**Background**

A rental firm places unattended drinks machines in halls, stations and trade fairs. It wants a robotic coffee vending kiosk: the customer orders on a touchscreen, watches a robot make the drink, and takes it from a hatch. The units move from site to site, are pushed over sills and up tail lifts, and get knocked and leaned on.

**Goals**

- Hot, iced, milk and syrup drinks in lidded 350 ml paper cups: mouth 90 mm, foot 60 mm, height 135 mm, 0.45 kg full.
- The robot carries 2 kg at the cup, for vessels the firm plans to add.
- The drink is handed over between 650 and 1,050 mm above the ground, within reach of a seated customer.
- At least 60 L of fresh water on board; sites have no plumbing or drain.
- A scuffed outer panel can be changed on site with hand tools.

**Constraints**

- 100 kiosks a year, at a works cost of up to 30,000 euros each.
- Pitch 1.8 × 1.8 m; loading doors 1.8 m wide and 2.4 m high.
- At most 850 kg filled, rolled on its own wheels.
- 220 V, at most 3.9 kW; sites have 32 A outlets.
- Indoors, 5 to 35 °C.
- Nothing that staff lift in daily service weighs over 25 kg.
- No customer's hand can reach the robot; opening any door stops it.
- It houses the firm's coffee machine (340 × 550 mm, 770 mm high with hoppers, 2 kW) and ice maker (330 × 450 mm, 690 mm high, 650 W).
- The robot's tool face follows ISO 9409-1-50-4-M6, to take the firm's other grippers.
- The maker is a machine builder with sheet, welding, machining and paint shops, and has suppliers for castings, forgings, mouldings, extrusions, formed plastics, printed parts and electronics.

The designer's answer:

**Where the cup has to go**

The ice maker settles the heights. It is 690 mm tall and belongs below, with the water. On a cabinet floor at 158 mm its top is at 848 mm, and hoses and an ice tube must pass above it. That puts the worktop at 1,020 mm. The coffee machine stands on it and ends at 1,790 mm, under a ceiling at 2,021 mm.

A cup on that worktop has its rim at 1,155 mm, above the hand-over limit. If the robot served the hatch directly, the hatch would be too high and the customer's hand would meet the gripper. So the robot sets the drink on a lift, which lowers it 350 mm to a hatch that opens from 733 to 943 mm.

A gantry could serve the stations, but cups enter under the spouts from the front. It would need long rails over the appliances and still a sideways arm on its mast. A six-axis arm near the front, with the appliances round it, needs neither. The outer cup dropper is the farthest station, 739 mm from the base axis. Links of 284 and 230 mm, a flange 102.6 mm from the second wrist axis and a cup 140 mm beyond it put the cup 757 mm from the shoulder axis.

**An arm from two sizes of joint**

A catalogue arm would work, but it would be the dearest item in the kiosk, and a failed joint would send the whole arm away. The cost aim decides for our own arm, built round bought strain wave reducers and frameless motors.

The worst case is the arm stretched level with the cup upright. The load asks 2 × 9.81 × 0.757 = 14.9 N m of the shoulder. I estimate another 40 to 43 N m for links, wrists and gripper, so 55 to 58 N m. The large joint gives 0.75 × 120 × 65% = 58 N m, and its reducer bears 64 N m on average. The elbow needs about 25 N m, too much for the small joint's 13 N m, so J1 to J3 are large. The first wrist axis needs about 7 N m, so J4 to J6 are small: 0.25 × 100 × 55% gives just over their 13 N m. The 0.6 N m brake on a large motor holds 0.6 × 120 = 72 N m.

Both sizes share brake, bearings, encoder parts and driver board. Motor cases, shafts and hubs are turned, with their running seats cut in one chucking. Each hub enters the next link's socket and is held by radial M4 screws, six on a large joint. At the 89 N m peak each carries 89 / 0.046 / 6 = 322 N. A pilot centres the hub and a diamond pin clocks it; one screw off the pitch lets the link fit one way only.

The five link housings are A356 sand castings, milled at their seats. Milling them from solid would waste most of each block, and 500 castings a year from four shapes don't pay for dies. Strength doesn't size them: 89 N m on the upper arm's 94 mm wide open box gives about 4 MPa in bending. Its twist under a load held to one side is still to be worked out. The 4.5 mm wall is for the sand. Covers and caps are printed in PA12 without tools.

The harness, two 0.75 mm² wires and a CAN pair, runs through all six joints in steel tubes of 11 mm bore. It twists up to one turn each way over 107 mm of tube. Outside cables would snag on spouts. The gripper is bought; its fingers are milled aluminium with silicone pads.

**Keeping a hand from the robot**

The hatch has a polycarbonate shutter in front of the lift. A steel canopy rides 286 mm above the lift's tray and fills the worktop's opening when the lift is down, with 4 mm all round. One of the two always stands in the way. Safety switches prove both positions. The lift runs only with the shutter shut; the shutter runs only with the lift down and a light curtain clear. The shutter's motor is set to stall at 48 N.

Tray, canopy, posts and a full cup weigh about 3 kg, so the lift screw pushes 30 N of its rated 100 N. Both screws have braked steppers. A drained pan below the tray catches spills and walls the hatch off from the screws.

Six door switches and three stop buttons work through a two-channel relay. It drops two contactors, the arm's brakes close, and both steppers lose their supply. Two of the buttons are on the sides, where the pitch leaves 125 mm, too little to reach in. So the third is sunk into the left front skin, 840 mm above the ground, and wired in series with the left one. The main switch and reset key, also on the sides, must move within reach.

**A cabinet that gets moved**

Bolted aluminium profile needs no paint, but repeated moves work its joints loose. I weld the frame from 40 × 40 × 2.5 mm steel tube in three rings, with 75 mm deep roof rails. The arm stands on a 12 mm plate welded between two waist rails. I counted on three of the four castors: 850 / 3 = 283 kg, so each is rated 300 kg, too low where two carry nearly all. Four levelling feet take over on site.

Skins, panels and doors are laser-cut steel of 1.5 and 2 mm, folded or rolled where they need it, then powder-coated. At 100 a year that needs no press tools. Skins and panels screw on through wide or slotted holes, because a welded frame this size is only true to about 2 mm. The worktop, the lift's sheet parts and the pans are 304.

The front glazing is one 6 mm polycarbonate sheet, dried and then draped hot round both corners. Acrylic scratches less, but could shatter under a blow from the arm; the side doors' 4 mm panes are polycarbonate for the same reason. Three flat glass panes would need corner posts in the view, and glass of that size weighs 33 kg against 16 kg.

For water, three 19 L barrels give 57 L, which is short. Four give 76 L, and each weighs 19.7 kg full. One large tank would break the lifting limit. Pump, valves and a 5 L transfer tank sit on the right-hand panel, the electrics on the left; a duct joins them. All drains end on the grounds chute above the waste bin, so the bin slides out with no hose to undo.

Current at 3.9 kW is 17.7 A, so a 16 A feed would fail. The cord is 4 mm² and leads to a main switch and a 32 A breaker.

**Building and opening it**

The frame is welded with its hinges and doors, then coated. Worktop and ceiling slide in from the front. The lift is built aside and screwed behind the column posts. Stations follow, then the arm, joined link by link from the base and set on two pins and four M6 screws. Skins, glazing and column close the front; panels, barrels, side walls and roof come last. Staff refill through four rear and two side doors. The panels are reached through covers in the side walls.

**Against the brief**

- Cup: met; the jaws close on 62 to 99 mm, and the cup is 75 mm across where they hold it. Each kind of drink has its station; the lid's seating is to be tested.
- 2 kg at the cup: to be tested. The shoulder has almost no margin when stretched. Its load must be worked out from weighed parts; above 58 N m it needs a stronger motor. With a full coffee instead, the load is 11.5 N m less.
- Hand-over height: met, 733 to 943 mm. A seated customer's reach to the cup, 230 mm inside, has to be tried.
- Water: met, 76 L.
- Panels: met with hand tools at the sides, not shown at the front: a front skin comes off only after the column and its six bolts, the left one with a stop button to unwire, and the trims are bonded to the glazing. Those bolts are driven from inside, 1.38 m from the rear doors, and need a way in or a fixing from the front; the trims need a fixing that can be undone.
- Pitch and doors: met with the kiosk's own doors shut, missed with them open for refills; 1,551 mm wide over screw heads, 1,545 mm deep from screen to hinges, 2,104 mm high.
- Mass: met by estimate at 710 kg; to be weighed. Tipping on a tail lift is still to be calculated. Rolling on its own wheels is missed: the castors are rated too low for a twisted floor and have no brakes.
- Power: met. Appliances and display take 2,870 W. The arm's bus, limited to 8 A, and the full 24 V supply add about 0.8 kW, so 3.7 kW.
- 5 to 35 °C: to be tested at both ends, once the heat balance is worked out. Two side fans, a roof fan and vented lower doors are there for it.
- Lifting: met for the barrels, 19.7 kg; to be tested for the waste bin. With 30 L in it, it would weigh about 31.5 kg, so its level switch is set to stop sales and the water pump at 20 L, at 20 + 1.5 = 21.5 kg. Whether melting ice then stays within the 3.5 kg left is to be tested.
- Hand and doors: guarded as described; stopping times to be tested.
- Appliances: met, drawn at the firm's sizes. Tool face: met, four M6 on 50 mm, spigot 63 mm, recess 31.5 mm.
- Cost: not costed; a priced parts list must show 30,000 euros or less. Our own arm, tool-free sheet parts and sand castings serve it.

Open points, which the model below doesn't show yet:

- The castors hold up its release.
- So does the blow test on the glazing and the left side door's pane.
- So does the firm's answer on door room, as the doors hang on the welded frame.

Some weak spots stay open. The arm has no hard stops; only its controller keeps it off itself and the cabinet, so it needs stops or safety-rated limits. Customers stand close behind the glazing, so a full-speed blow on it, and on the left side door's 4 mm pane, has to be tested. The touchscreen's picture reaches 1,310 mm, so the order buttons are shown in its lower half. The barrel pan holds about 2.5 L, a leak but not a burst barrel, so it needs higher walls. Each side door needs over a metre beside the kiosk to swing, and each rear door 0.7 m behind it, where the pitch leaves at most 255 mm. That is outside the pitch: can the firm keep both free during refills? Larger gaps would catch the 75 mm wheels, so a bridge plate for 850 kg, 1.3 m wide, must go with each kiosk; it isn't drawn yet. On a twisted floor two diagonal castors can carry nearly everything, 355 kg each at 710 kg, which is above their rating; rolling over sills is to be tested. Each castor must be rated 850 / 2 = 425 kg, and two need brakes for the tail lift; taller ones need longer levelling feet and raise the hatch, which has 107 mm to spare. Still to be worked out are the castor, its height, and a brake pedal that a foot can reach, as the skirt ends 80 mm above the ground.

design.py (build123d, millimetres) builds the pieces and their assembly, and ends with product, the parts list, where each made piece names the folder of its shop programs. Part 1 of 6:

FILE: design.py
"""Robotic coffee kiosk: a glazed cabinet with a six-axis arm, drink stations, a cup lift and an ordering column."""
import math
from collections import defaultdict
from functools import cache
from types import SimpleNamespace as Sizes

from build123d import *


CUT = Mode.SUBTRACT
UP = (Align.CENTER, Align.CENTER, Align.MIN)
PITCH = {2.5: 0.45, 3: 0.5, 4: 0.7, 5: 0.8, 6: 1, 8: 1.25, 16: 2}  # metric coarse threads
CLEAR = {3: 3.4, 4: 4.5, 5: 5.5, 6: 6.6, 8: 9}  # their clearance holes

# ---------------------------------------------------------------- sizes of the kiosk
SIDE_X, FRONT_Y, REAR_Y, CORNER = 765, -720, 700, 215  # outside of the frame
TUBE, TUBE_T, TUBE_R, ROOF_TUBE = 40, 2.5, 5, 75
BASE_Z, WAIST_Z, ROOF_Z = 115, 978, 2023  # undersides of the three rings of rails
SHEET, SKIN, HEAVY, GLASS, PANE, CLEAR_T = 2, 1.5, 3, 6, 4, 5
POST_X, POST_Y, REAR_POST_Y, INSIDE_X = SIDE_X - TUBE / 2, -425, REAR_Y - TUBE / 2, SIDE_X - TUBE
ARM_PLATE_Z, TOP_Z = WAIST_Z + TUBE, ROOF_Z + ROOF_TUBE
FLOOR_Z, WORKTOP_Z, CEILING_Z = BASE_Z + TUBE + HEAVY, ARM_PLATE_Z + SHEET, ROOF_Z - SHEET
BASE_RAILS, WAIST_RAILS, ROOF_RAILS = (POST_Y, -55, 315, REAR_POST_Y), (POST_Y, -135, 330, REAR_POST_Y), (POST_Y, 160, REAR_POST_Y)
ROOF_SCREWS, ROOF_SCREW_Y, SIDE_SCREWS = (-600, -200, 200, 600), -8, (-480, 0, 480)  # off the rail's middle, to clear the doors
SKIRT_Z, WRAP_END, TRIM_Z, FASCIA_Z, GLAZING_Z = 80, -412, (975, 1082), 2020, (980, 2090)
FRAME_PLAY, FASCIA_GAP = 2, 2.5  # the welded frame's tolerance, which the sheets' holes and the fascia leave room for
SKIN_SCREWS, TRIM_SCREWS, GLAZING_SCREWS, WIDE_HOLE = (200, 550, 900), (1000, 1060), (1400, 1700, 1990), 5 + 2 * FRAME_PLAY
POST_SCREWS, POST_SLEEVE, POST_SLEEVE_T = (*SKIN_SCREWS, *TRIM_SCREWS, *GLAZING_SCREWS), 10, 2
CLINCH, RIVET_HOLE, RIVET_HEAD, STUD_HOLE = {3: 4.2, 4: 5.4, 5: 6.4}, 7, 10, 7  # holes for self-clinching nuts, M5 rivet nuts and M5 weld studs
CLINCH_BODY, CLINCH_SHANK = {3: (6.3, 1.5), 4: (7.9, 2), 5: (8.7, 2)}, 0.9  # a self-clinching nut's diameter and height, and its depth in the sheet
PLATE_T, PLATE_X, ARM_PLATE_T, ARM_PLATE_W, ARM_PLATE_BORE = 8, 470, 12, 200, 70
CASTOR, CASTOR_HOLES, CASTOR_PLATE, CASTOR_H, FOOT = (555, -580), (80, 60), 4, 105, (690, -570)
PANE_LAP, PANE_STUD, PANE_HOLE, CLINCH_STUD_L = 26, 12, 8, 15  # the panes float on studs, so that the plastic can grow
FAN, FAN_HOLES, FAN_AT, GRILLE_AT, ROOF_FAN_AT, DOOR_VENTS = 120, 105, (-150, 860), (420, 420), (-85, 430), [(520, -230), (520, 230)]
STOP_AT, SWITCH_AT, STOP_D, POCKET_D, POCKET_DEEP, SERVICE_Y, SERVICE_Z, SERVICE_LAP = (165, 840), (165, 700), 22, 100, 39, (-372, 80), (170, 765), 20  # in the side panels
FRONT_STOP_AT, STOP_BACK = (-60, 840), 47  # in the left skin, as the pitch leaves no room to reach the sides; a stop button's depth behind its pocket's floor
DOOR_GAP, DOOR_T, KEEP_W, LOCK_X, LOCK_D, LOCK_FLATS, HINGE_D, HINGE_L, HINGE_FIN, DOOR_SWING = 3, 20, 18, 65, 22, 20, 10, 60, 1, 193
DOOR_X = (TUBE / 2 + DOOR_GAP, INSIDE_X - DOOR_GAP)
LOWER_DOOR, UPPER_DOOR, DOOR_WINDOW_X = (FLOOR_Z + DOOR_GAP, WAIST_Z - DOOR_GAP), (WORKTOP_Z + DOOR_GAP, CEILING_Z - DOOR_GAP), (110, 660)

COLUMN_X, COLUMN_W, COLUMN_Y, COLUMN_Z, COLUMN_BACK = 235, 376, -785, (135, 1022), -728
COLUMN_POSTS, COLUMN_BOLTS, COLUMN_FLANGE = (COLUMN_X - 170, COLUMN_X + 170), (200, 420, 860), 38
COLUMN_FLOOR_GAP = 0.5  # the weld gap beside and behind the column's floor
HATCH_Z, HATCH_W, HATCH_H, HATCH_R, BEZEL, BEZEL_T, BEZEL_R, BEZEL_EDGE, BEZEL_HOLES, BEZEL_THREAD, LINER_END = 838, 215, 210, 4, 295, 10, 18, 2, 254, 7, -677
EMBLEM_Z, EMBLEM_W, EMBLEM_H, EMBLEM_RIM, HEXAGON = 408, 290, 360, 24, 205
STRIP_Z, STRIP_Y, STRIP_W = (170, 950), -753, 8
HEAD_TOP, HEAD_Y, HEAD_LEAN = 1347, -835, 12
HEAD_GAP, HEAD_LUG, HEAD_SCREW_Y = 0.5, 22, (-745, -805)  # the screen housing comes off after two screws above and two below
CURTAIN, CURTAIN_Y, BEAM_Y, BEAM_W, BEAM_H, CURTAIN_SCREW = (28, 230, 14), -701, -695, 6, 190, (-708, 70)  # light curtain across the hatch
SCREEN, SCREEN_BODY, SCREEN_UP, SCANNER, SCANNER_BODY, SCANNER_UP, BEZEL_PROUD = (348, 215), (318, 188), 209, (68, 54), (46, 42), 54, 6

SHAFT_W, SHAFT_Y, SHAFT_Z, SHAFT_SCREWS, SHELF_Z, SHELF_Y = 300, -455, (470, 975), (500, 940), 498, (-650, -462)  # lift and shutter
SHAFT_X = (COLUMN_X - SHAFT_W / 2 + SHEET, COLUMN_X + SHAFT_W / 2 - SHEET)
LIFT_STROKE, SHUTTER_STROKE, LIFT_SCREW, SHUTTER_SCREW, LIFT_SCREW_L, SHUTTER_SCREW_L, SCREW_LEAD = 350, 220, (357, -505), (113, -625), 400, 300, 8
NEMA, NEMA_HOLES, NEMA_PILOT, NUT_PCD = 42.3, 31, 22, 16  # NEMA 17
BUFFER_D, BUFFER_H, SLEEVE_D, SLEEVE_L, RAIL_Z, RAIL_PITCH, RAIL_H, CARRIAGE_Z, CARRIAGE_HOLES = 15, 30, 10, 20, (518, 958), 40, 16, 565, (25, 20)
TRAY_Z, TRAY_W, TRAY_Y, TRAY_WING, TRAY_FOOT, TRAY_SLOT, CUP_Y = 731, 150, -640, 600, 12, (90, 6, -500), -565
WELL_X, WELL_Y, WELL_R = (COLUMN_X - TRAY_W / 2 - 8, COLUMN_X + TRAY_W / 2 + 8), (TRAY_Y - 8, SHAFT_Y - 7), 8  # the lift's opening in the worktop
CANOPY_GAP, CANOPY_HEX, CANOPY_THREAD, CANOPY_POSTS = 4, 14, 14, [(COLUMN_X + 67, -513), (COLUMN_X + 57, -486)]  # behind the cup, clear of the customer's hand and of the gripper
SPILL_W, SPILL_Y, SPILL_Z, SPILL_RIM, SPILL_WALLS, SPILL_SCREWS = 216, (-665, -479), 703, 724, (870, 945), [(-568, 770), (-568, 850)]
SPILL_DRAIN, ELBOW_DROP, ELBOW_R, ELBOW_L, LIFT_SWITCH, SHUTTER_SWITCH = (145, -600), 28, 15, 45, (122, 590), (-612, 760)
SHUTTER_Y, SHUTTER_Z, GUIDE_W, GUIDE_Y, GUIDE_SCREWS, GUIDE_SLOT, GUIDE_PLAY = -672, (700, 955), 12, (-677, -653), (-220, 0, 220), 8.3, 1
SENSOR_HOLES, SENSOR_T, CUP_SENSOR = 18, 8, (CUP_Y, 800)

STAND_X, STAND_Y, STAND_Z, STAND_LIP, STAND_FOOT = (-720, -395), (10, 340), 1405, 1450, 80
CUP_DROPPERS, LID_DROPPERS, DROPPER_D, DROPPER_H, DROPPER_PCD, DROPPER_BORE = [(-655, 235), (-460, 235)], [(-640, 80), (-480, 80)], 125, 97, 112, 96
MAGAZINE_D, MAGAZINE_T, MAGAZINE_L, MAGAZINE_SEAT, STACK_SEAT, CUP_GUIDE_Z = 100, 3, 385, 80, 50, 1270
CUP_TOP, CUP_BOTTOM, CUP_H = 90, 60, 135
FINGER_SLOT, FINGER_SLOT_Z = 24, (30, 300)  # a finger holds the stack while a tube is filled outside and set back
TOWER_AT, COFFEE_AT, FRIDGE_AT, SYRUP_AT, STATION_HOLES = (-327, 260), (-85, 430), (225, 470), (515, 470), 70
CHUTE_AT, CHUTE_D, CHUTE_Z, DRAIN_D, DRAIN_WALL, DRAIN_L, DRAIN_Z = (-195, 540), 100, 620, 10, 1, 35, (635, 660, 690, 720, 750)
WASTE_SENSOR, WASTE_SENSOR_Z, WASTE_BRACKET_W, ICE_TUBE, ICE_OUTLET, ICE_INLET = (-285, 540), 700, 40, 40, (-407, 228), (-357, 218)
PRESS_AT, PRESS_Z, PRESS_REACH, PRESS_W, PRESS_STROKE, PRESS_PAD = (170, 75), 1266, 75, 60, 8, 92
RACK_W, RACK_L, RACK_Y, RACK_FOOT, RACK_PITCH = 96, 316, -415, 22, 102
LOW_RACK, HIGH_RACK = Sizes(x=459, height=30, hole=69), Sizes(x=561, height=145, hole=65)  # the gripper reaches the high one over the low one's cups
BOX_X, BOX_Y, BOX_RETURN, BOX_TOP = (395, 655), (-632, -250), 40, 1490
HOOD_X, HOOD_Y, HOOD_TOP, HOOD_FOOT, SMALL_SCREEN = (95, 390), (-690, -630), 1547, 45, (274, 158, 18)
DISPLAY, DISPLAY_Y, DISPLAY_TOP, VESA = (700, 385, 45), 75, 2016, 200
DOWNLIGHTS, DOWNLIGHT_D, DOWNLIGHT_CUT, DOWNLIGHT_H, DOWNLIGHT_HOLES, CAMERA_AT, CAMERA_HOLES = [(-450, -140), (450, -140)], 95, 75, 20, 85, (560, -520), 48
RISER, DISPLAY_GROMMET, GROMMET_D = (-690, 630), (0, 105), 30  # where the roof's wiring climbs
STAND_GROMMET, HOOD_GROMMET = (-555, 450), (120, -590)
GROMMETS = [RISER, STAND_GROMMET, HOOD_GROMMET]
SWITCH_X, SWITCH_Y, SWITCH_T, SWITCH_HOLES, SWITCH_FACE, GLAND_AT, GLAND_D = 90, 640, 13, 22, 38, (-690, -320), 20
STRAP_X, STRAP_Z, STRAP_LUG, FRAME_EARTH_Z, WORKTOP_EARTH, CEILING_EARTH = 698, (940, 1960), (600, 560), 600, (-595, 430), (-560, 560)  # earth studs and lugs
BOARD_PANEL_X, PANEL_Y, PANEL_W, PANEL_H, PANEL_WING = 560, -150, 480, 650, 60  # the two equipment panels
DUCT_W, DUCT_H, DUCT_V, DUCT_TAB, DUCT_SILL, EAR = 190, 30, 605, 30, 4, 14
ICE_AT, ICE_MAKER, BIN_AT, BIN_H = (-550, 430), (330, 450, 690), (-235, 450), 450
BARRELS_AT, BARREL_PITCH, BARREL_H, PAN = (425, 375), 278, 490, 570
IO_W, IO_H, IO_T, IO_INSET, DIN_V, DIN_L = 200, 120, 2.4, 5, 530, 420

# ---------------------------------------------------------------- sizes of the arm
ARM_X, ARM_Y = -125, -280  # base axis
J1_Z, J2_Z = 1125, 1260  # seat of the first reducer; shoulder axis
UPPER_ARM, FOREARM = 284, 230
UPPER_ARM_ANGLE, FOREARM_ANGLE = 130, 219  # from +x, as seen from the front
SHOULDER_OUT = 75  # base axis to the shoulder's lip
WRIST_OFFSET, WRIST_BRANCH, FLANGE_OUT = 106, 51, 102.6

# A joint is measured along its axis from the reducer's seat, with the output toward +z
LARGE = Sizes(name="Large", size=20, d=102, flange=95, flange_t=8, flange_pcd=84, flange_n=12, body=74, depth=25.5, bore=21, shaft=26,
              output=62, output_pcd=46, output_m=4, input=34, input_z=-31.5, input_pcd=27.5, input_m=3, stator=70, stack=10, coil=5, rim=2,
              gap_d=51, rotor_bore=40, radial=(30, 90, 150, 210, 270, 320), ratio=120, gear_nm=64, motor_nm=0.75, rated=58, peak=89, speed=175, grams=(938, 276, 120, 195, 72))
SMALL = Sizes(name="Small", size=14, d=80, flange=74, flange_t=7, flange_pcd=64, flange_n=8, body=54, depth=26, bore=14, shaft=18,
              output=45, output_pcd=34, output_m=3, input=27, input_z=-32.5, input_pcd=21.5, input_m=2.5, stator=50, stack=8, coil=4, rim=1.6,
              gap_d=35, rotor_bore=26, radial=(45, 135, 225, 305), ratio=100, gear_nm=14, motor_nm=0.25, rated=13, peak=26, speed=180, grams=(483, 142, 74, 85, 33))
# Rated and peak torque are the motor's at 7.2 and 11 A (small: 3.4 and 6.8 A), times the ratio and 65% (small: 55%); the reducers bear 113 and 36 N m at start and stop
# Its pilot centres each hub on its reducer, a diamond pin clocks it, and the last radial screw stands off the pitch, so that a link fits in one position only
OUTPUT_Z, OUTPUT_N, INPUT_N, HUB_PIN, HUB_PIN_L = 19, 8, 6, 3, 8
HUB_PIN_ANGLE, HUB_PIN_GRIP = 180 / OUTPUT_N, 0.01  # midway between two screws; its p6 shank is pressed into the hub
DIAMOND, DIAMOND_D, DIAMOND_L = (2.4, 3.9), 2.995, 4  # the diagonals of the pin's four flats, its g6 lands and their length
LIP_Z, SOCKET_Z, SEAL_T, GLIDE_T, LEDGE_Z, LEDGE_T = 8, 11, 3, 1, -4, 10  # the foam seal, squeezed by a third, presses its glide ring on the next link
MARK_D, MARK_DEEP, LIP_MARK_Z, SOCKET_MARK_Z = 2, 1.5, 0, 14  # pin holes on both sides of a seam, clear of its slope and in line at the joint's zero
HUB_Z, HUB_TOP, HUB_BOSS, RADIAL_Z, SLEEVE = 12, 23, 3, 17.5, 5
SOCKET_DEEP = HUB_TOP - SOCKET_Z
BEARING_BORE, BEARING_D, BEARING_W, BEARING_GRIP, BEARING_SHOULDER = 15, 24, 5, 0.01, 16.6  # 6802, on an m5 seat
WAVE_D, WAVE_BORE, WAVE_T, WAVE_H = 23.6, 19.8, 0.3, 1.2  # the wave washer on which its outer ring floats, at its working height
ROTOR_SEAT, CASE_FLOOR = 14.5, -53.5
CASE_LIP_D, CASE_LIP_Z = 20, (CASE_FLOOR + 0.4, CASE_FLOOR + 1.5)  # the lip that ends the outer ring's float
CASE_END = CASE_FLOOR - BEARING_W - WAVE_H
BRAKE_D, BRAKE_T, BRAKE_PCD, STANDOFF = 46, 12, 40, 12
BRAKE_END = CASE_END - BRAKE_T
SHAFT_BORE, SHAFT_END, SHAFT_FLAT, ROTOR_TURN = 12.6, -75.8, 7, 30
STEADY_D, STEADY_W, STEADY_Z, STEADY_PLAY = 18, 4, -80, 0.03  # 6701, in which the cable tube's far end slides; it is bonded in against the magnet ring's pull
ENCODER_D, ENCODER_Z, ENCODER_SLEEVE, SET_Z, SET_L, CODE_T, CODE_R = 32, (-80.5, -67), 19, -74, 8, 0.5, 13.3
TUBE_D, TUBE_WALL, TUBE_PLAY, TUBE_JOURNAL, TUBE_TOP, TRACK_Z, RING_D, RING_T = 12, 0.5, 0.04, 8, 25, -82.3, 18, 2
RING_CHAMFER, RING_SENSOR_R = 0.8, 8.8  # the encoder hub's mouth clears the magnet ring, whose sensor lies under its rim
BOARD_Z, BOARD_D, BOARD_T, BOARD_HOLE, BOARD_NOTCH, BOARD_TURN = BRAKE_END - STANDOFF, 60, 1.6, 11, 4, 30  # tube and board pass a finished bus plug
LEAD_Z, LEAD_ANGLE, LEAD_HOLE, LEAD_D = -49, 155, 5, 1.6  # where the motor leads leave the case
# Header and plug: width, the header's height, mated height and pitch; Micro-Fit 3.0 for bus and motor, JST GH for CAN and JST PH for the brake
PLUG_SIZES = {"Bus plug": (9.7, 9.9, 17.6, 3), "Motor plug": (12.7, 9.9, 17.6, 3), "CAN plug": (5.8, 4.1, 7.3, 1.25), "Brake plug": (5.9, 6, 8, 2)}
PLUGS = {"bus in": ("Bus plug", 22.5, 150), "bus out": ("Bus plug", 22.5, 30), "CAN in": ("CAN plug", 24, 120), "CAN out": ("CAN plug", 24, 60),
         "motor": ("Motor plug", 26.3, 270), "brake": ("Brake plug", 25, 183)}  # radius and angle on the board
BELLY, CAST_WALL, BLEND, LEAD_IN = 2, 4.5, 4, 0.5
SHOULDER = Sizes(joint=LARGE, branch_z=LIP_Z - SHOULDER_OUT, branch=J2_Z - J1_Z - SOCKET_Z, end=-124, cap=12)
WRIST = Sizes(joint=SMALL, branch_z=SOCKET_Z + WRIST_BRANCH - WRIST_OFFSET, branch=WRIST_BRANCH, end=-90, cap=24)  # its cap stands above the forearm, to take upright plugs and the bend of their wires
CAP_ROUND, CAP_WALL, CAP_LEDGE, CAP_SEAT, CAP_BOSS = 10, 2.5, 7, 3, 9
UPPER = Sizes(length=UPPER_ARM, socket=LARGE, joint=LARGE, ribbed=False)
FORE = Sizes(length=FOREARM, socket=LARGE, joint=SMALL, ribbed=True)
LINK_FLOOR, LINK_PARTING, LINK_RIM, BEAM_INSET, BEAM_ROUND, LINK_DRAFT = -28, -64, -72, 4, 12, 1.5
BOSS_D, BOSS_FROM_AXIS, BOSS_INSET = 10, 66, 7.5
COVER_H, COVER_ROUND, COVER_WALL, GROOVE_W, GROOVE_DEEP = 43, 17, 3, 3.5, 1.2  # deep enough for the plugs and the bend of their wires
BASE_FOOT_D, BASE_FOOT_H, BASE_FLARE, BASE_PCD = 126, 18, 3, 110
BASE_PINS = [(-10, -55), (-10, 55)]
BASE_PIN_DEEP, BASE_SLOT_L, BASE_SLOT_W = 6, 7, 5.02  # one pin places the base by a reamed hole, the other clocks it by a slot
TOOL_END = FLANGE_OUT + WRIST.branch_z
SPIGOT_D, SPIGOT_H, RECESS_D, RECESS_DEEP, TOOL_PCD, TOOL_THREAD, TOOL_BORE = 63, 6.5, 31.5, 6.2, 50, 10, 12  # ISO 9409-1-50-4-M6
GRIPPER_D, GRIPPER_L, GRIPPER_FLANGE, JAW, JAW_W, JAW_AT, JAW_STROKE, JAW_HOLES = 80, 70, 8, 16, 20, 18, 20, 11
CUP_OUT, FINGER_OUT, FINGER_FOOT, FINGER_T, FINGER_VEE, FINGER_FLANK, FINGER_ROUND, PAD_T = 140, 27, 6, 7, 20, 22, 5.5, 2


# ---------------------------------------------------------------- features that many pieces share
def polar(r, degrees):
    return r * math.cos(math.radians(degrees)), r * math.sin(math.radians(degrees))


def circle(d, count, start=0):
    return [polar(d / 2, start + k * 360 / count) for k in range(count)]


def grid(us, vs):
    return [(u, v) for u in us for v in vs]


def both(size, about=0):
    return about - size / 2, about + size / 2


def outline(points, plane=Plane.XY):
    """A closed sketch through (u, v) or (u, v, corner radius)."""
    with BuildSketch(plane) as sketch:
        with BuildLine():
            Polyline([p[:2] for p in points], close=True)
        make_face()
        for u, v, radius in (p for p in points if len(p) > 2):
            fillet(sketch.vertices().sort_by_distance((u, v, 0))[0], radius)
    return sketch.sketch


def panel(us, vs, radius=0, plane=Plane.XY):
    (u0, u1), (v0, v1) = sorted(us), sorted(vs)
    with BuildSketch(plane) as sketch:
        with Locations(((u0 + u1) / 2, (v0 + v1) / 2)):
            RectangleRounded(u1 - u0, v1 - v0, radius) if radius else Rectangle(u1 - u0, v1 - v0)
    return sketch.sketch


def front(y):
    """The plane (x, z) at y, looking at the customer."""
    return Plane.XZ.offset(-y)


def side(x):
    """The plane (y, z) at x, looking to the right."""
    return Plane.YZ.offset(x)


def back(y):
    """The plane (-x, z) at y, looking away from the customer."""
    return Plane((0, y, 0), x_dir=(-1, 0, 0), z_dir=(0, 1, 0))


def level(z):
    return Plane.XY.offset(z)


def spin(points, mode=Mode.ADD):
    """Revolves the section (r, z) about z."""
    revolve(outline(points, Plane.XZ), Axis.Z, mode=mode)


def block(xs, ys, zs, radius=0, mode=Mode.ADD):
    extrude(panel(xs, ys, radius, level(min(zs))), max(zs) - min(zs), mode=mode)


def rounds(d, spots, plane, height, mode=Mode.ADD):
    """Cylinders that rise from the plane, or sink into it if the height is negative."""
    with Locations(plane.offset(min(height, 0))):
        with Locations(*spots):
            Cylinder(d / 2, abs(height), align=UP, mode=mode)


def disc(d, z0, z1, mode=Mode.ADD):
    rounds(d, [(0, 0)], level(z0), z1 - z0, mode)


def holes(d, spots, plane, depth):
    rounds(d, spots, plane, -depth, CUT)


def window(us, vs, radius, plane, depth):
    extrude(panel(us, vs, radius, plane), -depth, mode=CUT)


def slots(length, width, spots, plane, depth):
    with BuildSketch(plane) as field:
        with Locations(*spots):
            SlotOverall(length, width)
    extrude(field.sketch, -depth, mode=CUT)


def vent(at, plane, depth, length=115, columns=2, rows=12, pitch=16):
    """A field of slots too narrow for a finger."""
    with BuildSketch(plane) as field:
        with Locations(at):
            with GridLocations(length + 15, pitch, columns, rows):
                SlotOverall(length, 6)
    extrude(field.sketch, -depth, mode=CUT)


def blind_threads(m, spots, plane, depth):
    """Tapped holes, drilled three pitches deeper than their thread."""
    holes(m, spots, plane, depth)
    holes(m - PITCH[m], spots, plane, depth + 3 * PITCH[m])


def dowel_holes(d, spots, plane, depth):
    """Reamed holes, drilled half a millimetre deeper."""
    holes(d, spots, plane, depth)
    holes(d - 0.2, spots, plane, depth + 0.6)


def strip(points, t, plane):
    """The section of folded sheet: one face runs through (u, v) or (u, v, inside radius), and the metal lies to its left."""
    steps = [(Vector(b[:2]) - Vector(a[:2])).normalized() for a, b in zip(points, points[1:])]
    near, far = [], []
    for p, before, after in zip(points, steps[:1] + steps, steps + steps[-1:]):
        mitre = Vector(-before.Y - after.Y, before.X + after.X) * (t / (1 + before.dot(after)))
        turn, inside = before.cross(after).Z, p[2] if len(p) > 2 else t
        radii = [(), ()] if abs(turn) < 1e-6 else [(inside + t,), (inside,)][::1 if turn > 0 else -1]
        near.append((*p[:2], *radii[0]))
        far.append((p[0] + mitre.X, p[1] + mitre.Y, *radii[1]))
    return outline(near + far[::-1], plane)


def fold(points, t, plane, width):
    extrude(strip(points, t, plane), width, dir=plane.z_dir)


# ---------------------------------------------------------------- the joints' own pieces
def stack_z(j):
    """Front and rear face of the stator's laminations."""
    return j.input_z - 3.5, j.input_z - 3.5 - j.stack


def motor_case_section(j):
    flange, body, seat, race, rear, c = j.flange / 2, j.body / 2, j.stator / 2 + 0.02, BEARING_D / 2 + 0.015, stack_z(j)[1], LEAD_IN
    return [(body + c, 0), (flange, 0), (flange, LEDGE_Z + c), (flange - c, LEDGE_Z), (body + 1.5, LEDGE_Z), (body + 1.5, -30), (j.stator / 2 + 2, -31.5),
            (j.stator / 2 + 2, CASE_END + 1), (j.stator / 2 + 1, CASE_END), (race + c, CASE_END),
            (race, CASE_END + c), (race, CASE_LIP_Z[0]), (CASE_LIP_D / 2, CASE_LIP_Z[0]), (CASE_LIP_D / 2, CASE_LIP_Z[1]), (j.stator / 2 - 1.3, CASE_LIP_Z[1]),
            (j.stator / 2 - 1.3, rear), (seat, rear), (seat, -j.depth - 3), (body, -j.depth - 1), (body, -c)]


def radial_plane(d, z, angle):
    """The plane that touches a cylinder about z."""
    return Plane((*polar(d / 2, angle), z), x_dir=(0, 0, 1), z_dir=(*polar(1, angle), 0))


def motor_case(j):
    with BuildPart() as case:
        spin(motor_case_section(j))
        holes(CLEAR[3], circle(j.flange_pcd, j.flange_n), level(0), -LEDGE_Z)
        holes(3, circle(BRAKE_PCD, 3), level(CASE_LIP_Z[1]), CASE_LIP_Z[1] - CASE_END)
        holes(LEAD_HOLE, [(0, 0)], radial_plane(j.stator + 4, LEAD_Z, LEAD_ANGLE), 5)
    return case.part


def rotor_shaft_section(j):
    z, seat, pilot, end, bore, c = j.input_z, j.rotor_bore / 2 - 0.02, j.input / 2 + 0.01, (BEARING_BORE + BEARING_GRIP) / 2, SHAFT_BORE / 2, LEAD_IN
    return [(pilot + c, z + 2), (seat + 2.5, z + 2), (seat + 2.5, z - 1.5), (seat, z - 1.5), (seat, z - ROTOR_SEAT + c), (seat - c, z - ROTOR_SEAT),
            (BEARING_SHOULDER / 2, z - ROTOR_SEAT), (BEARING_SHOULDER / 2, CASE_FLOOR), (end, CASE_FLOOR), (end, SHAFT_END + c), (end - c, SHAFT_END), (bore, SHAFT_END),
            (bore, z), (pilot, z), (pilot, z + 2 - c)]


def rotor_shaft(j):
    with BuildPart() as shaft:
        spin(rotor_shaft_section(j))
        holes(j.input_m + 0.2, circle(j.input_pcd, INPUT_N), level(j.input_z), ROTOR_SEAT)
        block((SHAFT_FLAT - 0.02, BEARING_BORE), both(BEARING_BORE), (SHAFT_END, CASE_END), mode=CUT)  # drives the brake's hub, and clocks the encoder hub
    return shaft.part


def encoder_hub_section():
    (face, nose), flange, seat, c = ENCODER_Z, BRAKE_END - 0.4, STEADY_Z + STEADY_W, 0.3
    r, sleeve_, bore, race = ENCODER_D / 2, ENCODER_SLEEVE / 2, BEARING_BORE / 2 + 0.02, (STEADY_D + STEADY_PLAY) / 2
    return [(bore + c, nose), (sleeve_ - c, nose), (sleeve_, nose - c), (sleeve_, flange), (r, flange), (r, face + c), (r - c, face),
            (race + RING_CHAMFER, face), (race, face + RING_CHAMFER), (race, seat), (bore, seat), (bore, nose - c)]


def make_encoder_hub():
    """Carries the motor's code disc and the cable tube's bearing; a set screw holds it on the shaft's flat."""
    with BuildPart() as hub:
        spin(encoder_hub_section())
        holes(2.5, [(0, 0)], radial_plane(ENCODER_D, SET_Z, 0), (ENCODER_D - BEARING_BORE) / 2 + 0.5)
    return hub.part


def hub_section(j):
    outer, skirt, pilot, c = j.d / 2 - SLEEVE - 0.05, j.body / 2 + 0.75, j.output / 2 + 0.01, LEAD_IN
    seat, mouth, boss, top, recess = TUBE_D / 2 + 0.03, TUBE_D / 2 - TUBE_WALL, TUBE_D / 2 + 2, HUB_TOP + HUB_BOSS, OUTPUT_Z + 1.3
    return [(mouth + c, top), (boss - c, top), (boss, top - c), (boss, HUB_TOP), (outer - c, HUB_TOP), (outer, HUB_TOP - c), (outer, HUB_Z), (skirt + c, HUB_Z), (skirt, HUB_Z + c),
            (skirt, OUTPUT_Z - 0.8), (pilot, OUTPUT_Z - 0.8), (pilot, OUTPUT_Z), (j.shaft / 2 + 1, OUTPUT_Z), (j.shaft / 2 + 1, recess),
            (seat + c, recess), (seat, recess + c), (seat, TUBE_TOP), (mouth, TUBE_TOP), (mouth, top - c)]


def hub_pin(j):
    return polar(j.output_pcd / 2, HUB_PIN_ANGLE)


def hub(j):
    with BuildPart() as hub:
        spin(hub_section(j))
        holes(CLEAR[j.output_m], circle(j.output_pcd, OUTPUT_N), level(HUB_TOP), HUB_TOP - OUTPUT_Z)
        holes(HUB_PIN, [hub_pin(j)], level(HUB_TOP), HUB_TOP - OUTPUT_Z)
        for angle in j.radial:
            holes(4, [(0, 0)], radial_plane(j.d - 2 * SLEEVE, RADIAL_Z, angle), (j.d - j.body) / 2 - SLEEVE + 0.5)
    return hub.part


def seam_ring(j, t):
    with BuildPart() as ring:
        disc(j.d - 0.6, 0, t)
        disc(j.flange - 0.6, 0, t, CUT)
    return ring.part


def make_cable_tube():
    with BuildPart() as tube:
        disc(TUBE_D, TRACK_Z + TUBE_JOURNAL, TUBE_TOP)
        disc(TUBE_D - TUBE_PLAY, TRACK_Z, TRACK_Z + TUBE_JOURNAL)
        disc(TUBE_D - 2 * TUBE_WALL, TRACK_Z, TUBE_TOP, CUT)
    return tube.part


BOARD_SCREWS = circle(BRAKE_PCD, 3, 60 + BOARD_TURN)
BOARD_NOTCHES = [polar(BOARD_D / 2, BOARD_TURN - angle) for angle in (180, LEAD_ANGLE)]  # for the harness, and for the leads of motor and brake


def make_driver_board():
    with BuildPart() as board:
        disc(BOARD_D, 0, BOARD_T)
        disc(BOARD_HOLE, 0, BOARD_T, CUT)
        holes(2 * BOARD_NOTCH, BOARD_NOTCHES, level(BOARD_T), BOARD_T)
        holes(3.2, BOARD_SCREWS, level(BOARD_T), BOARD_T)
    return board.part


# ---------------------------------------------------------------- the links
def mark_plane(j, z, frame=Location()):
    """Where the drill meets a mastering pin's hole."""
    return Plane(frame * radial_plane(j.d + 2 * BELLY, z, 0).location)


def reducer_seat(j):
    """Lip, ledge and threads that take a drive."""
    lip, ledge, c = j.flange / 2 + 0.05, j.body / 2 + 1.75, LEAD_IN
    spin([(0, LIP_Z), (lip + c, LIP_Z), (lip, LIP_Z - c), (lip, LEDGE_Z), (ledge, LEDGE_Z), (ledge, LEDGE_Z - LEDGE_T - 1), (0, LEDGE_Z - LEDGE_T - 1)], CUT)
    holes(3, circle(j.flange_pcd, j.flange_n), level(LEDGE_Z), LEDGE_T + 0.5)
    holes(MARK_D, [(0, 0)], mark_plane(j, LIP_MARK_Z), BELLY + MARK_DEEP)


def radial_screws(j):
    """Where the screws' heads lie round a socket, in the frame of the joint that enters it."""
    return [radial_plane(j.d - 1, RADIAL_Z, angle).location for angle in j.radial]


def socket_bore(j):
    r, c = j.d / 2 - SLEEVE, LEAD_IN
    with BuildPart() as bore:
        spin([(0, SOCKET_Z), (r + c, SOCKET_Z), (r, SOCKET_Z + c), (r, HUB_TOP), (0, HUB_TOP)])
    return bore.part


def socket_countersinks(j):
    with BuildPart() as sink:
        spin([(0, 1.5), (6, 1.5), (CLEAR[4] / 2, CLEAR[4] / 2 - 4.5), (CLEAR[4] / 2, -SLEEVE - 0.5), (0, -SLEEVE - 0.5)])
    return [at * sink.part for at in radial_screws(j)]


def socket(j, frame):
    """Bore and countersunk holes that take the hub of the joint at this frame."""
    add([frame * socket_bore(j), *(frame * sink for sink in socket_countersinks(j))], mode=CUT)
    holes(MARK_D, [(0, 0)], mark_plane(j, SOCKET_MARK_Z, frame), BELLY + MARK_DEEP)


def arm_base_section():
    r, low, lip, ledge, c = LARGE.d / 2, ARM_PLATE_Z - J1_Z, LARGE.flange / 2 + 0.05, LARGE.body / 2 + 1.75, LEAD_IN
    return [(lip + c, LIP_Z), (r - c, LIP_Z), (r, LIP_Z - c), (r, -20), (r + BASE_FLARE, low + BASE_FOOT_H + 8), (BASE_FOOT_D / 2, low + BASE_FOOT_H),
            (BASE_FOOT_D / 2, low + c), (BASE_FOOT_D / 2 - c, low), (r - 3, low), (r - 4, low + 1), (r - 4, LEDGE_Z - LEDGE_T), (ledge, LEDGE_Z - LEDGE_T),
            (ledge, LEDGE_Z), (lip, LEDGE_Z), (lip, LIP_Z - c)]


def base_underside():
    return Plane((0, 0, ARM_PLATE_Z - J1_Z), x_dir=(1, 0, 0), z_dir=(0, 0, -1))


def base_slot():
    """The second pin's slot points at the first pin's hole."""
    with BuildSketch(base_underside()) as slot:
        with Locations(BASE_PINS[1]):
            SlotOverall(BASE_SLOT_L, BASE_SLOT_W, rotation=90)
    return slot.sketch


def make_arm_base():
    underside = base_underside()
    with BuildPart() as base:
        spin(arm_base_section())
        reducer_seat(LARGE)
        blind_threads(6, circle(BASE_PCD, 4, 45), underside, 11)
        dowel_holes(5, BASE_PINS[:1], underside, BASE_PIN_DEEP)
        extrude(base_slot(), -BASE_PIN_DEEP, mode=CUT)
    return base.part


def branch_frame(t):
    """The frame of the joint that carries a tee housing, in the housing's own."""
    return Plane((-t.branch - SOCKET_Z, 0, t.branch_z), x_dir=(0, 0, 1), z_dir=(1, 0, 0)).location


def tee_skin(t):
    r = t.joint.d / 2
    with BuildPart() as skin:
        spin([(0, LIP_Z), (r, LIP_Z), (r + BELLY, LIP_Z - 5, 8), (r + BELLY, t.end), (0, t.end)])
        with Locations(Plane((0, 0, t.branch_z), x_dir=(0, 0, 1), z_dir=(-1, 0, 0))):
            Cylinder(r, t.branch, align=UP)
        fillet(skin.edges().filter_by(GeomType.BSPLINE), BLEND)
    return skin.part


def cap_screws(t):
    return circle(t.joint.d - 9.5, 3, 90)


def tee_room(t):
    r, mouth, ledge = t.joint.d / 2 + BELLY - CAST_WALL, t.joint.d / 2 - 8, LEDGE_Z - LEDGE_T
    with BuildPart() as room:
        spin([(0, ledge), (r, ledge, 3), (r, t.end + CAP_LEDGE, 2), (mouth, t.end + CAP_LEDGE), (mouth, t.end), (0, t.end)])
        if t.branch > t.joint.d:  # a long branch is thin between its socket and the barrel
            wide, start = t.joint.d / 2 - CAST_WALL, t.branch - SOCKET_DEEP - 4
            neck = [(0, t.branch), (mouth, t.branch), (mouth, start), (wide, start - 8), (wide, 0), (0, 0)]
        else:
            neck = [(0, t.branch), (mouth - 3, t.branch), (mouth - 3, 0), (0, 0)]
        revolve(outline([(-x, t.branch_z + z) for z, x in neck], Plane.XZ), Axis((0, 0, t.branch_z), (1, 0, 0)))
    return room.part


def tee_housing(t):
    with BuildPart() as housing:
        add(tee_skin(t))
        add(tee_room(t), mode=CUT)
        reducer_seat(t.joint)
        socket(t.joint, branch_frame(t))
        holes(3, cap_screws(t), level(t.end + CAP_LEDGE + 0.5), CAP_LEDGE + 0.5)
    return housing.part


def tee_cap(t):
    r, room = t.joint.d / 2 + BELLY, t.joint.d / 2 + BELLY - CAP_WALL
    outside = [(0, -t.cap), (r, -t.cap, CAP_ROUND), (r, 0), (0, 0)]
    with BuildPart() as cap:
        spin(outside)
        spin([(0, 0), (room, 0), (room, CAP_WALL - t.cap, CAP_ROUND - CAP_WALL), (0, CAP_WALL - t.cap)], CUT)
        rounds(CAP_BOSS, cap_screws(t), level(0), -t.cap)
        spin(outside, Mode.INTERSECT)
        holes(CLEAR[3], cap_screws(t), level(0), t.cap)
        holes(6, cap_screws(t), level(-CAP_SEAT), t.cap)
    return cap.part


def socket_frame(k):
    """The frame of the joint that carries a long link, in the link's own."""
    return Plane((-k.length, 0, LIP_Z + SOCKET_Z), x_dir=(1, 0, 0), z_dir=(0, 0, -1)).location


def beam_outline(k, inset, z):
    """Two circles and their tangents, so far inside the barrels' seams."""
    r0, r1 = k.socket.d / 2 - inset, k.joint.d / 2 - inset
    angle = math.degrees(math.acos((r0 - r1) / k.length))
    (x0, y0), (x1, y1) = polar(r0, angle), polar(r1, angle)
    with BuildSketch(level(z)) as sketch:
        with BuildLine():
            ThreePointArc((x0 - k.length, y0), (-r0 - k.length, 0), (x0 - k.length, -y0))
            Line((x0 - k.length, -y0), (x1, -y1))
            ThreePointArc((x1, -y1), (r1, 0), (x1, y1))
            Line((x1, y1), (x0 - k.length, y0))
        make_face()
    return sketch.sketch


def beam(k, inset, z0, z1, radius, draft=0.0):
    """A beam from z0 to z1, where it has narrowed by its draft and is rounded."""
    with BuildPart() as body:
        extrude(beam_outline(k, inset, z0), abs(z1 - z0), dir=(0, 0, z1 - z0), taper=draft)
        if radius:
            fillet(body.edges().group_by(Axis.Z)[-1 if z1 > z0 else 0], radius)
    return body.part


def link_bosses(k):
    half = lambda x: k.joint.d / 2 + (k.joint.d - k.socket.d) / 2 * x / k.length - BEAM_INSET - BOSS_INSET
    return [(x, s * half(x)) for x in (BOSS_FROM_AXIS - k.length, -BOSS_FROM_AXIS) for s in (-1, 1)]


def link_barrels(k):
    return (-k.length, k.socket), (0, k.joint)


def barrel(x, section):
    """Revolves the section (r, z) about the joint axis at x."""
    revolve(outline([(x - r if x else r, *rest) for r, *rest in section], Plane.XZ), Axis((x, 0, 0), (0, 0, 1)))


def link_skin(k):
    with BuildPart() as skin:
        add(beam(k, BEAM_INSET, LINK_PARTING, LINK_FLOOR, BEAM_ROUND, LINK_DRAFT))
        for x, j in link_barrels(k):
            barrel(x, [(0, LIP_Z), (j.d / 2, LIP_Z), (j.d / 2 + BELLY, LINK_PARTING), (0, LINK_PARTING)])
        roots = [e for e in skin.edges() if LINK_PARTING + 1 < e.center().Z < LINK_FLOOR + 1 and e.length < 80 and -k.length < e.center().X < 0]
        fillet(roots, BLEND)
        add(beam(k, BEAM_INSET, LINK_PARTING, LINK_RIM, 0, LINK_DRAFT))
        for x, j in link_barrels(k):
            barrel(x, [(0, LINK_PARTING), (j.d / 2 + BELLY, LINK_PARTING), (j.d / 2 + BELLY - 0.3, LINK_RIM, 4.5), (0, LINK_RIM)])
    return skin.part


def link_room(k):
    ledge = LEDGE_Z - LEDGE_T
    with BuildPart() as room:
        add(beam(k, BEAM_INSET + CAST_WALL, LINK_RIM, LINK_FLOOR - CAST_WALL, BEAM_ROUND - CAST_WALL, LINK_DRAFT))
        for x, j in link_barrels(k):
            r = j.d / 2 - 3.5
            barrel(x, [(0, ledge), (r, ledge, 2), (r, LINK_PARTING + 8), (r - 8, LINK_PARTING - 2), (0, LINK_PARTING - 2)])
        rounds(k.socket.d - 16, [(-k.length, 0)], level(ledge), LIP_Z - ledge)
        rounds(BOSS_D, link_bosses(k), level(LINK_RIM), LINK_FLOOR - LINK_RIM, CUT)
    return room.part


def link_housing(k):
    with BuildPart() as link:
        add(link_skin(k))
        add(link_room(k), mode=CUT)
        reducer_seat(k.joint)
        socket(k.socket, socket_frame(k))
        blind_threads(3, link_bosses(k), Plane((0, 0, LINK_RIM), x_dir=(1, 0, 0), z_dir=(0, 0, -1)), 8)
    return link.part


def link_cover(k):
    inset = BEAM_INSET + 0.5
    with BuildPart() as cover:
        add(beam(k, inset, 0, -COVER_H, COVER_ROUND))
        add(beam(k, inset + COVER_WALL, 0, COVER_WALL - COVER_H, COVER_ROUND - COVER_WALL), mode=CUT)
        rounds(BOSS_D, link_bosses(k), level(0), -COVER_H)
        add(beam(k, inset, 0, -COVER_H, COVER_ROUND), mode=Mode.INTERSECT)
        holes(CLEAR[3], link_bosses(k), level(0), COVER_H)
        holes(6, link_bosses(k), level(-CAP_SEAT), COVER_H)
        if k.ribbed:  # grooves that converge with the link leave ribs between them
            wide, narrow = (j.d / 2 - inset - COVER_ROUND - GROOVE_W for j in (k.socket, k.joint))
            with BuildSketch(level(-COVER_H)):
                for share in (-1, -1 / 3, 1 / 3, 1):
                    start = (-k.length - 8, share * wide)
                    SlotCenterPoint((start[0] / 2, share * (wide + narrow) / 2), start, GROOVE_W)
            extrude(amount=GROOVE_DEEP, mode=CUT)
    return cover.part


def tool_head_section():
    r, bore, face, c = SMALL.d / 2, SMALL.d / 2 - SLEEVE, TOOL_END - SPIGOT_H, LEAD_IN
    return [(bore + c, SOCKET_Z), (r - c, SOCKET_Z), (r, SOCKET_Z + c), (r, face - 3), (r - 3, face), (SPIGOT_D / 2 - 0.01, face), (SPIGOT_D / 2 - 0.01, TOOL_END - 1),
            (SPIGOT_D / 2 - 1, TOOL_END), (RECESS_D / 2 + 1, TOOL_END), (RECESS_D / 2, TOOL_END - 1), (RECESS_D / 2, TOOL_END - RECESS_DEEP),
            (TOOL_BORE / 2, TOOL_END - RECESS_DEEP), (TOOL_BORE / 2, TOOL_END - 15), (bore - 2, TOOL_END - 15), (bore - 2, HUB_TOP), (bore, HUB_TOP), (bore, SOCKET_Z + c)]


def make_tool_head():
    with BuildPart() as head:
        spin(tool_head_section())
        socket(SMALL, Location())
        blind_threads(6, circle(TOOL_PCD, 4, 45), level(TOOL_END), TOOL_THREAD)
        dowel_holes(6, [(0, TOOL_PCD / 2)], level(TOOL_END), RECESS_DEEP)
    return head.part


def finger_outline():
    """From the jaw's face outward, to a vee that centres the cup."""
    cup, (along, lean) = CUP_OUT - GRIPPER_L - JAW / 2, polar(FINGER_FLANK + 4, FINGER_VEE)
    back = FINGER_OUT + FINGER_T
    return [(-JAW / 2, 0), (back, 0, 12), (back, cup + along, 6), (FINGER_OUT - lean, cup + along), (FINGER_OUT, cup, FINGER_ROUND),
            (FINGER_OUT - lean, cup - along), (FINGER_OUT - lean + 4, FINGER_FOOT, FINGER_ROUND), (-JAW / 2, FINGER_FOOT)]


def make_finger():
    with BuildPart() as finger:
        extrude(outline(finger_outline(), level(-JAW_W / 2)), JAW_W, dir=(0, 0, 1))
        holes(CLEAR[3], grid([0], both(JAW_HOLES)), front(0), FINGER_FOOT)
    return finger.part


def make_finger_pad():
    with BuildPart() as pad:
        block((0, FINGER_FLANK), both(JAW_W), (0, PAD_T), 2)
    return pad.part


def make_large_motor_case():
    return motor_case(LARGE)


def make_large_rotor_shaft():
    return rotor_shaft(LARGE)


def make_large_hub():
    return hub(LARGE)


def make_large_seal():
    return seam_ring(LARGE, SEAL_T)


def make_large_glide_ring():
    return seam_ring(LARGE, GLIDE_T)


def make_small_motor_case():
    return motor_case(SMALL)


def make_small_rotor_shaft():
    return rotor_shaft(SMALL)


def make_small_hub():
    return hub(SMALL)


def make_small_seal():
    return seam_ring(SMALL, SEAL_T)


def make_small_glide_ring():
    return seam_ring(SMALL, GLIDE_T)


def make_shoulder_housing():
    return tee_housing(SHOULDER)


def make_wrist_housing():
    return tee_housing(WRIST)


def make_shoulder_cap():
    return tee_cap(SHOULDER)


def make_wrist_cap():
    return tee_cap(WRIST)


def make_upper_arm():
    return link_housing(UPPER)


def make_forearm():
    return link_housing(FORE)


def make_upper_arm_cover():
    return link_cover(UPPER)


def make_forearm_cover():
    return link_cover(FORE)


# ---------------------------------------------------------------- bought parts of the arm
def reducer_housing(j):
    with BuildPart() as housing:
        disc(j.body, -j.depth, OUTPUT_Z - 1)
        chamfer(housing.edges().filter_by(GeomType.CIRCLE), 0.8)
        disc(j.flange, 0, j.flange_t)
        holes(3.5, circle(j.flange_pcd, j.flange_n), level(j.flange_t), j.flange_t)
        disc(j.output + 0.9, 2, OUTPUT_Z, CUT)
        disc(j.shaft + 0.9, -j.depth, 2, CUT)
    return housing.part


def reducer_output(j):
    with BuildPart() as output:
        disc(j.output, 2.3, OUTPUT_Z)
        chamfer(output.edges().filter_by(GeomType.CIRCLE), 0.5)
        holes(j.output_m, circle(j.output_pcd, OUTPUT_N), level(OUTPUT_Z), 1.5 * j.output_m + 0.5)
        holes(HUB_PIN + 0.02, [hub_pin(j)], level(OUTPUT_Z), 5)
        disc(j.shaft + 0.9, 2.3, OUTPUT_Z, CUT)
    return output.part


def reducer_input(j):
    with BuildPart() as shaft:
        disc(j.input, j.input_z, -j.depth - 0.4)
        chamfer(shaft.edges().sort_by(Axis.Z)[0], 0.4)
        disc(j.shaft, j.input_z, OUTPUT_Z + 1)
        rounds(j.input_m, circle(j.input_pcd, INPUT_N), level(j.input_z), 4.5, CUT)
        disc(j.bore, j.input_z, OUTPUT_Z + 1, CUT)
    return shaft.part


def stator(j):
    ahead, rear = stack_z(j)
    with BuildPart() as stator:
        disc(j.stator, rear, ahead)
        chamfer(stator.edges().filter_by(GeomType.CIRCLE), 0.4)
        disc(j.gap_d, rear, ahead, CUT)
        inner, outer = j.gap_d / 2 + 1.3, j.stator / 2 - j.rim
        for z, way in ((ahead, 1), (rear, -1)):  # end windings
            spin([(inner, z), (outer, z), (outer, z + way * (j.coil - 1.2)), (outer - 1.2, z + way * j.coil), (inner + 1.2, z + way * j.coil), (inner, z + way * (j.coil - 1.2))])
    return stator.part


def rotor(j):
    ahead, rear = stack_z(j)
    with BuildPart() as rotor:
        spin([(j.rotor_bore / 2, ahead + 1.5), (j.rotor_bore / 2 + 0.5, ahead + 2), (j.gap_d / 2 - 0.6, ahead + 2), (j.gap_d / 2 - 0.6, rear - 2), (j.rotor_bore / 2, rear - 2)])
    return rotor.part


def bearing_ring(inside, outside, width):
    with BuildPart() as ring:
        disc(outside, 0, width)
        disc(inside, 0, width, CUT)
        chamfer(ring.edges().filter_by(GeomType.CIRCLE), 0.2)
    return ring.part


def make_wave_washer():
    wave = (WAVE_H - WAVE_T) / 2
    rims_ = [Edge.make_spline([(*polar(d / 2, a), wave + polar(wave, 3 * a)[0]) for a in range(0, 360, 10)], periodic=True) for d in (WAVE_BORE, WAVE_D)]
    with BuildPart() as washer:
        extrude(Face.make_surface_from_curves(*rims_), WAVE_T, dir=(0, 0, 1))
    return washer.part

def make_brake_body():
    with BuildPart() as body:
        spin([(10.5, CASE_END), (BRAKE_D / 2, CASE_END), (BRAKE_D / 2, BRAKE_END), (10.5, BRAKE_END), (10.5, CASE_END - 4.2), (17, CASE_END - 4.2), (17, CASE_END - 1.8), (10.5, CASE_END - 1.8)])
        holes(3.2, circle(BRAKE_PCD, 3), level(CASE_END), BRAKE_T)
        rounds(3, circle(BRAKE_PCD, 3, 60), level(BRAKE_END), 7, CUT)
    return body.part


def make_brake_disc():
    """Its hub has a flat, and lies captive between the bearing's inner ring and the encoder hub."""
    with BuildPart() as rotor:
        disc(BEARING_BORE + 2.5, CASE_FLOOR - BEARING_W, ENCODER_Z[1])
        disc(20, CASE_END - 1, ENCODER_Z[1])
        disc(33, CASE_END - 2, CASE_END - 4)
        disc(BEARING_BORE + 0.04, CASE_FLOOR, SHAFT_END, CUT)
        block((SHAFT_FLAT, BEARING_BORE / 2 + 1), both(BEARING_BORE / 2), (ENCODER_Z[1], CASE_END - 1))
    return rotor.part


def make_motor_encoder_ring():
    with BuildPart() as ring:
        disc(ENCODER_D - 1, ENCODER_Z[0] - CODE_T, ENCODER_Z[0])
        disc(STEADY_D + 2, ENCODER_Z[0] - CODE_T, ENCODER_Z[0], CUT)
    return ring.part


def make_output_encoder_ring():
    """Bonded flush with the cable tube's end, with a retaining compound that lets it be drawn off."""
    with BuildPart() as ring:
        disc(RING_D, TRACK_Z, TRACK_Z + RING_T)
        disc(TUBE_D, TRACK_Z, TRACK_Z + RING_T, CUT)
    return ring.part


def mated_plug(name):
    """A board's header with its plug; a latch looks toward -y."""
    width, header, mated, pitch = PLUG_SIZES[name]
    with BuildPart() as plug:
        block(both(width), both(4.4), (0, header))
        block(both(width - pitch), both(4), (header, mated))
        if pitch == 3:
            block(both(3.4), (-5.5, -2), (header - 4, mated - 1))
    return plug.part


def make_gripper_body():
    with BuildPart() as body:
        spin([(0, -4), (RECESS_D / 2 - 0.6, -4), (RECESS_D / 2 - 0.03, -3.4), (RECESS_D / 2 - 0.03, 0), (GRIPPER_D / 2, 0, 2), (GRIPPER_D / 2, GRIPPER_L, 2), (0, GRIPPER_L)])
        holes(CLEAR[6], circle(TOOL_PCD, 4, 45), level(GRIPPER_L), GRIPPER_L)
        holes(11, circle(TOOL_PCD, 4, 45), level(GRIPPER_L), GRIPPER_L - GRIPPER_FLANGE)
        rounds(6.05, [(TOOL_PCD / 2, 0)], level(0), 5, CUT)
        block(both(2 * JAW_AT + JAW_STROKE + JAW), both(JAW_W + 0.1), (GRIPPER_L - JAW - 0.05, GRIPPER_L), mode=CUT)
    return body.part


def make_gripper_jaw():
    with BuildPart() as jaw:
        block(both(JAW), both(JAW_W), both(JAW))
        block(both(JAW), (0.5, JAW_W / 2), (-JAW, -JAW / 2))
        block((-30, 0), (0.5, JAW_W / 2), (-JAW, -JAW / 2 - 0.5))  # rack
        holes(3, grid([0], both(JAW_HOLES)), level(JAW / 2), 8)
    return jaw.part


# ---------------------------------------------------------------- frame
def tube_section(height, plane):
    with BuildSketch(plane) as section:
        RectangleRounded(TUBE, height, TUBE_R)
        RectangleRounded(TUBE - 2 * TUBE_T, height - 2 * TUBE_T, TUBE_R - TUBE_T, mode=CUT)
    return section.sketch


def upright(z0, z1):
    extrude(tube_section(TUBE, level(z0)), z1 - z0)


def rivet_holes(spots, plane):
    """Countersunk holes for rivet nuts in a tube's wall."""
    with Locations(plane):
        with Locations(*spots):
            CounterSinkHole(RIVET_HOLE / 2, RIVET_HEAD / 2, TUBE_T, 90)


def make_side_post():
    with BuildPart() as post:
        upright(BASE_Z, TOP_Z)
        rivet_holes(grid([0], POST_SCREWS), side(TUBE / 2))
    return post.part


def make_rear_post():
    with BuildPart() as post:
        upright(BASE_Z, TOP_Z)
    return post.part


def make_column_post():
    with BuildPart() as post:
        upright(BASE_Z + TUBE, WAIST_Z)
        holes(POST_SLEEVE, grid([0], COLUMN_BOLTS), front(-TUBE / 2), TUBE)
        rivet_holes(grid([0], SHAFT_SCREWS), back(TUBE / 2))
    return post.part


def make_post_sleeve():
    """Keeps a column bolt from crushing its post."""
    with BuildPart() as tube:
        disc(POST_SLEEVE, 0, TUBE)
        disc(POST_SLEEVE - 2 * POST_SLEEVE_T, 0, TUBE, CUT)
    return tube.part


def make_lower_mullion():
    with BuildPart() as post:
        upright(BASE_Z + TUBE, WAIST_Z)
    return post.part


def make_upper_mullion():
    with BuildPart() as post:
        upright(ARM_PLATE_Z, ROOF_Z)
    return post.part


SIDE_RAIL, SIDE_MIDDLE = REAR_POST_Y - POST_Y - TUBE, (REAR_POST_Y + POST_Y) / 2


def make_side_rail():
    with BuildPart() as rail:
        extrude(tube_section(TUBE, Plane.XZ), SIDE_RAIL / 2, both=True)
        rivet_holes(grid(SIDE_SCREWS, [0]), side(TUBE / 2))
    return rail.part


def make_roof_side_rail():
    with BuildPart() as rail:
        extrude(tube_section(ROOF_TUBE, Plane.XZ), SIDE_RAIL / 2, both=True)
    return rail.part


def make_cross_rail():
    with BuildPart() as rail:
        extrude(tube_section(TUBE, Plane.YZ), INSIDE_X, both=True)
    return rail.part


def make_roof_cross_rail():
    with BuildPart() as rail:
        extrude(tube_section(ROOF_TUBE, Plane.YZ), INSIDE_X, both=True)
        rivet_holes(grid(ROOF_SCREWS, [ROOF_SCREW_Y]), level(ROOF_TUBE / 2))
        rivet_holes(grid(ROOF_SCREWS, [-ROOF_SCREW_Y]), Plane(under(-ROOF_TUBE / 2)))
        holes(GROMMET_D, [(RISER[0], 0)], front(-TUBE / 2), TUBE)  # way for the roof's wiring
    return rail.part


def bow(height):
    """The bent rail that runs round the front, from side post to side post."""
    start, ahead = POST_Y - TUBE / 2, FRONT_Y + TUBE / 2
    with BuildPart() as rail:
        with BuildLine() as path:
            FilletPolyline((POST_X, start), (POST_X, ahead), (-POST_X, ahead), (-POST_X, start), radius=CORNER - TUBE / 2)
        sweep(tube_section(height, Plane((POST_X, start, 0), x_dir=(1, 0, 0), z_dir=(0, -1, 0))), path.wire())
    return rail.part


def make_bow():
    return bow(TUBE)


def make_roof_bow():
    return bow(ROOF_TUBE)


def castor_holes(at=(0, 0)):
    return grid(both(CASTOR_HOLES[0], at[0]), both(CASTOR_HOLES[1], at[1]))


def make_corner_plate():
    rear = POST_Y + TUBE / 2 - 8
    with BuildPart() as plate:
        extrude(outline([(PLATE_X, FRONT_Y + 8), (SIDE_X - 8, FRONT_Y + 8, CORNER - 8), (SIDE_X - 8, rear), (PLATE_X, rear)], level(-PLATE_T / 2)), PLATE_T, dir=(0, 0, 1))
        holes(8, castor_holes(CASTOR), level(PLATE_T / 2), PLATE_T)
        holes(16, [FOOT], level(PLATE_T / 2), PLATE_T)
    return plate.part


def make_arm_plate():
    with BuildPart() as plate:
        block(both(ARM_PLATE_W), both(WAIST_RAILS[1] - WAIST_RAILS[0] - TUBE), (-ARM_PLATE_T, 0))
        holes(ARM_PLATE_BORE, [(0, 0)], level(0), ARM_PLATE_T)
        holes(CLEAR[6], circle(BASE_PCD, 4, 45), level(0), ARM_PLATE_T)
        holes(5, BASE_PINS, level(0), ARM_PLATE_T)
    return plate.part


# ---------------------------------------------------------------- decks
def deck(t, notches=()):
    """A plate with the frame's outline that slides in between the posts, its top on z = 0."""
    extrude(outline([(-SIDE_X, REAR_Y), (-SIDE_X, FRONT_Y, CORNER), (SIDE_X, FRONT_Y, CORNER), (SIDE_X, REAR_Y)]), t, dir=(0, 0, -1))
    block(both(2 * INSIDE_X - 2), (FRONT_Y, REAR_Y), (-t, 0), mode=Mode.INTERSECT)
    for x, y in [(0, REAR_POST_Y), *notches]:
        block(both(TUBE + 2, x), both(TUBE + 2, y), (-t, 0), mode=CUT)


def across(at, pitch):
    return grid(both(pitch, at[0]), [at[1]])


SIDES, WIDER = (1, -1), SIDE_RAIL - (INSIDE_X - TUBE / 2)  # a side door is so much wider than a rear door


def door_frame(s, wider, z=0):
    """Where a door hangs: a side door is a wider rear door on the other face of the same post."""
    return Plane((s * (SIDE_X - REAR_Y), REAR_POST_Y - POST_X, z), x_dir=(0, 1, 0), z_dir=(0, 0, -s)).location if wider else Pos(0, 0, z) * Rot(0, 90 - 90 * s, 0)


def by_door(s, wider, spots):
    """Spots in a door's own plan, in the kiosk's."""
    return [tuple((door_frame(s, wider) * Pos(*spot)).position)[:2] for spot in spots]


def switch_screws(s, wider):
    return by_door(s, wider, across((SWITCH_X - wider, SWITCH_Y), SWITCH_HOLES))


PANEL_FOOT = grid([-180, 0, 180], [-40])
PANEL_SCREWS = [(s * (BOARD_PANEL_X + z), PANEL_Y + u) for s in (-1, 1) for u, z in PANEL_FOOT]
FLOOR_SWITCHES, CEILING_SWITCHES = ([spot for s, wider in grid(SIDES, kinds) for spot in switch_screws(s, wider)] for kinds in ([0], [0, WIDER]))
CEILING_LUGS = [CEILING_EARTH] + [by_door(s, wider, [STRAP_LUG])[0] for s, wider in grid(SIDES, [0, WIDER])]
STATIONS = (TOWER_AT, COFFEE_AT, FRIDGE_AT, SYRUP_AT)
STAND_SCREWS = grid((STAND_X[0] + 30, STAND_X[1] - 30), (STAND_Y[1] + 25, STAND_Y[1] + STAND_FOOT - 15))
RACK_SCREWS = grid((LOW_RACK.x, HIGH_RACK.x), both(RACK_L + 2 * RACK_FOOT - 16, RACK_Y))
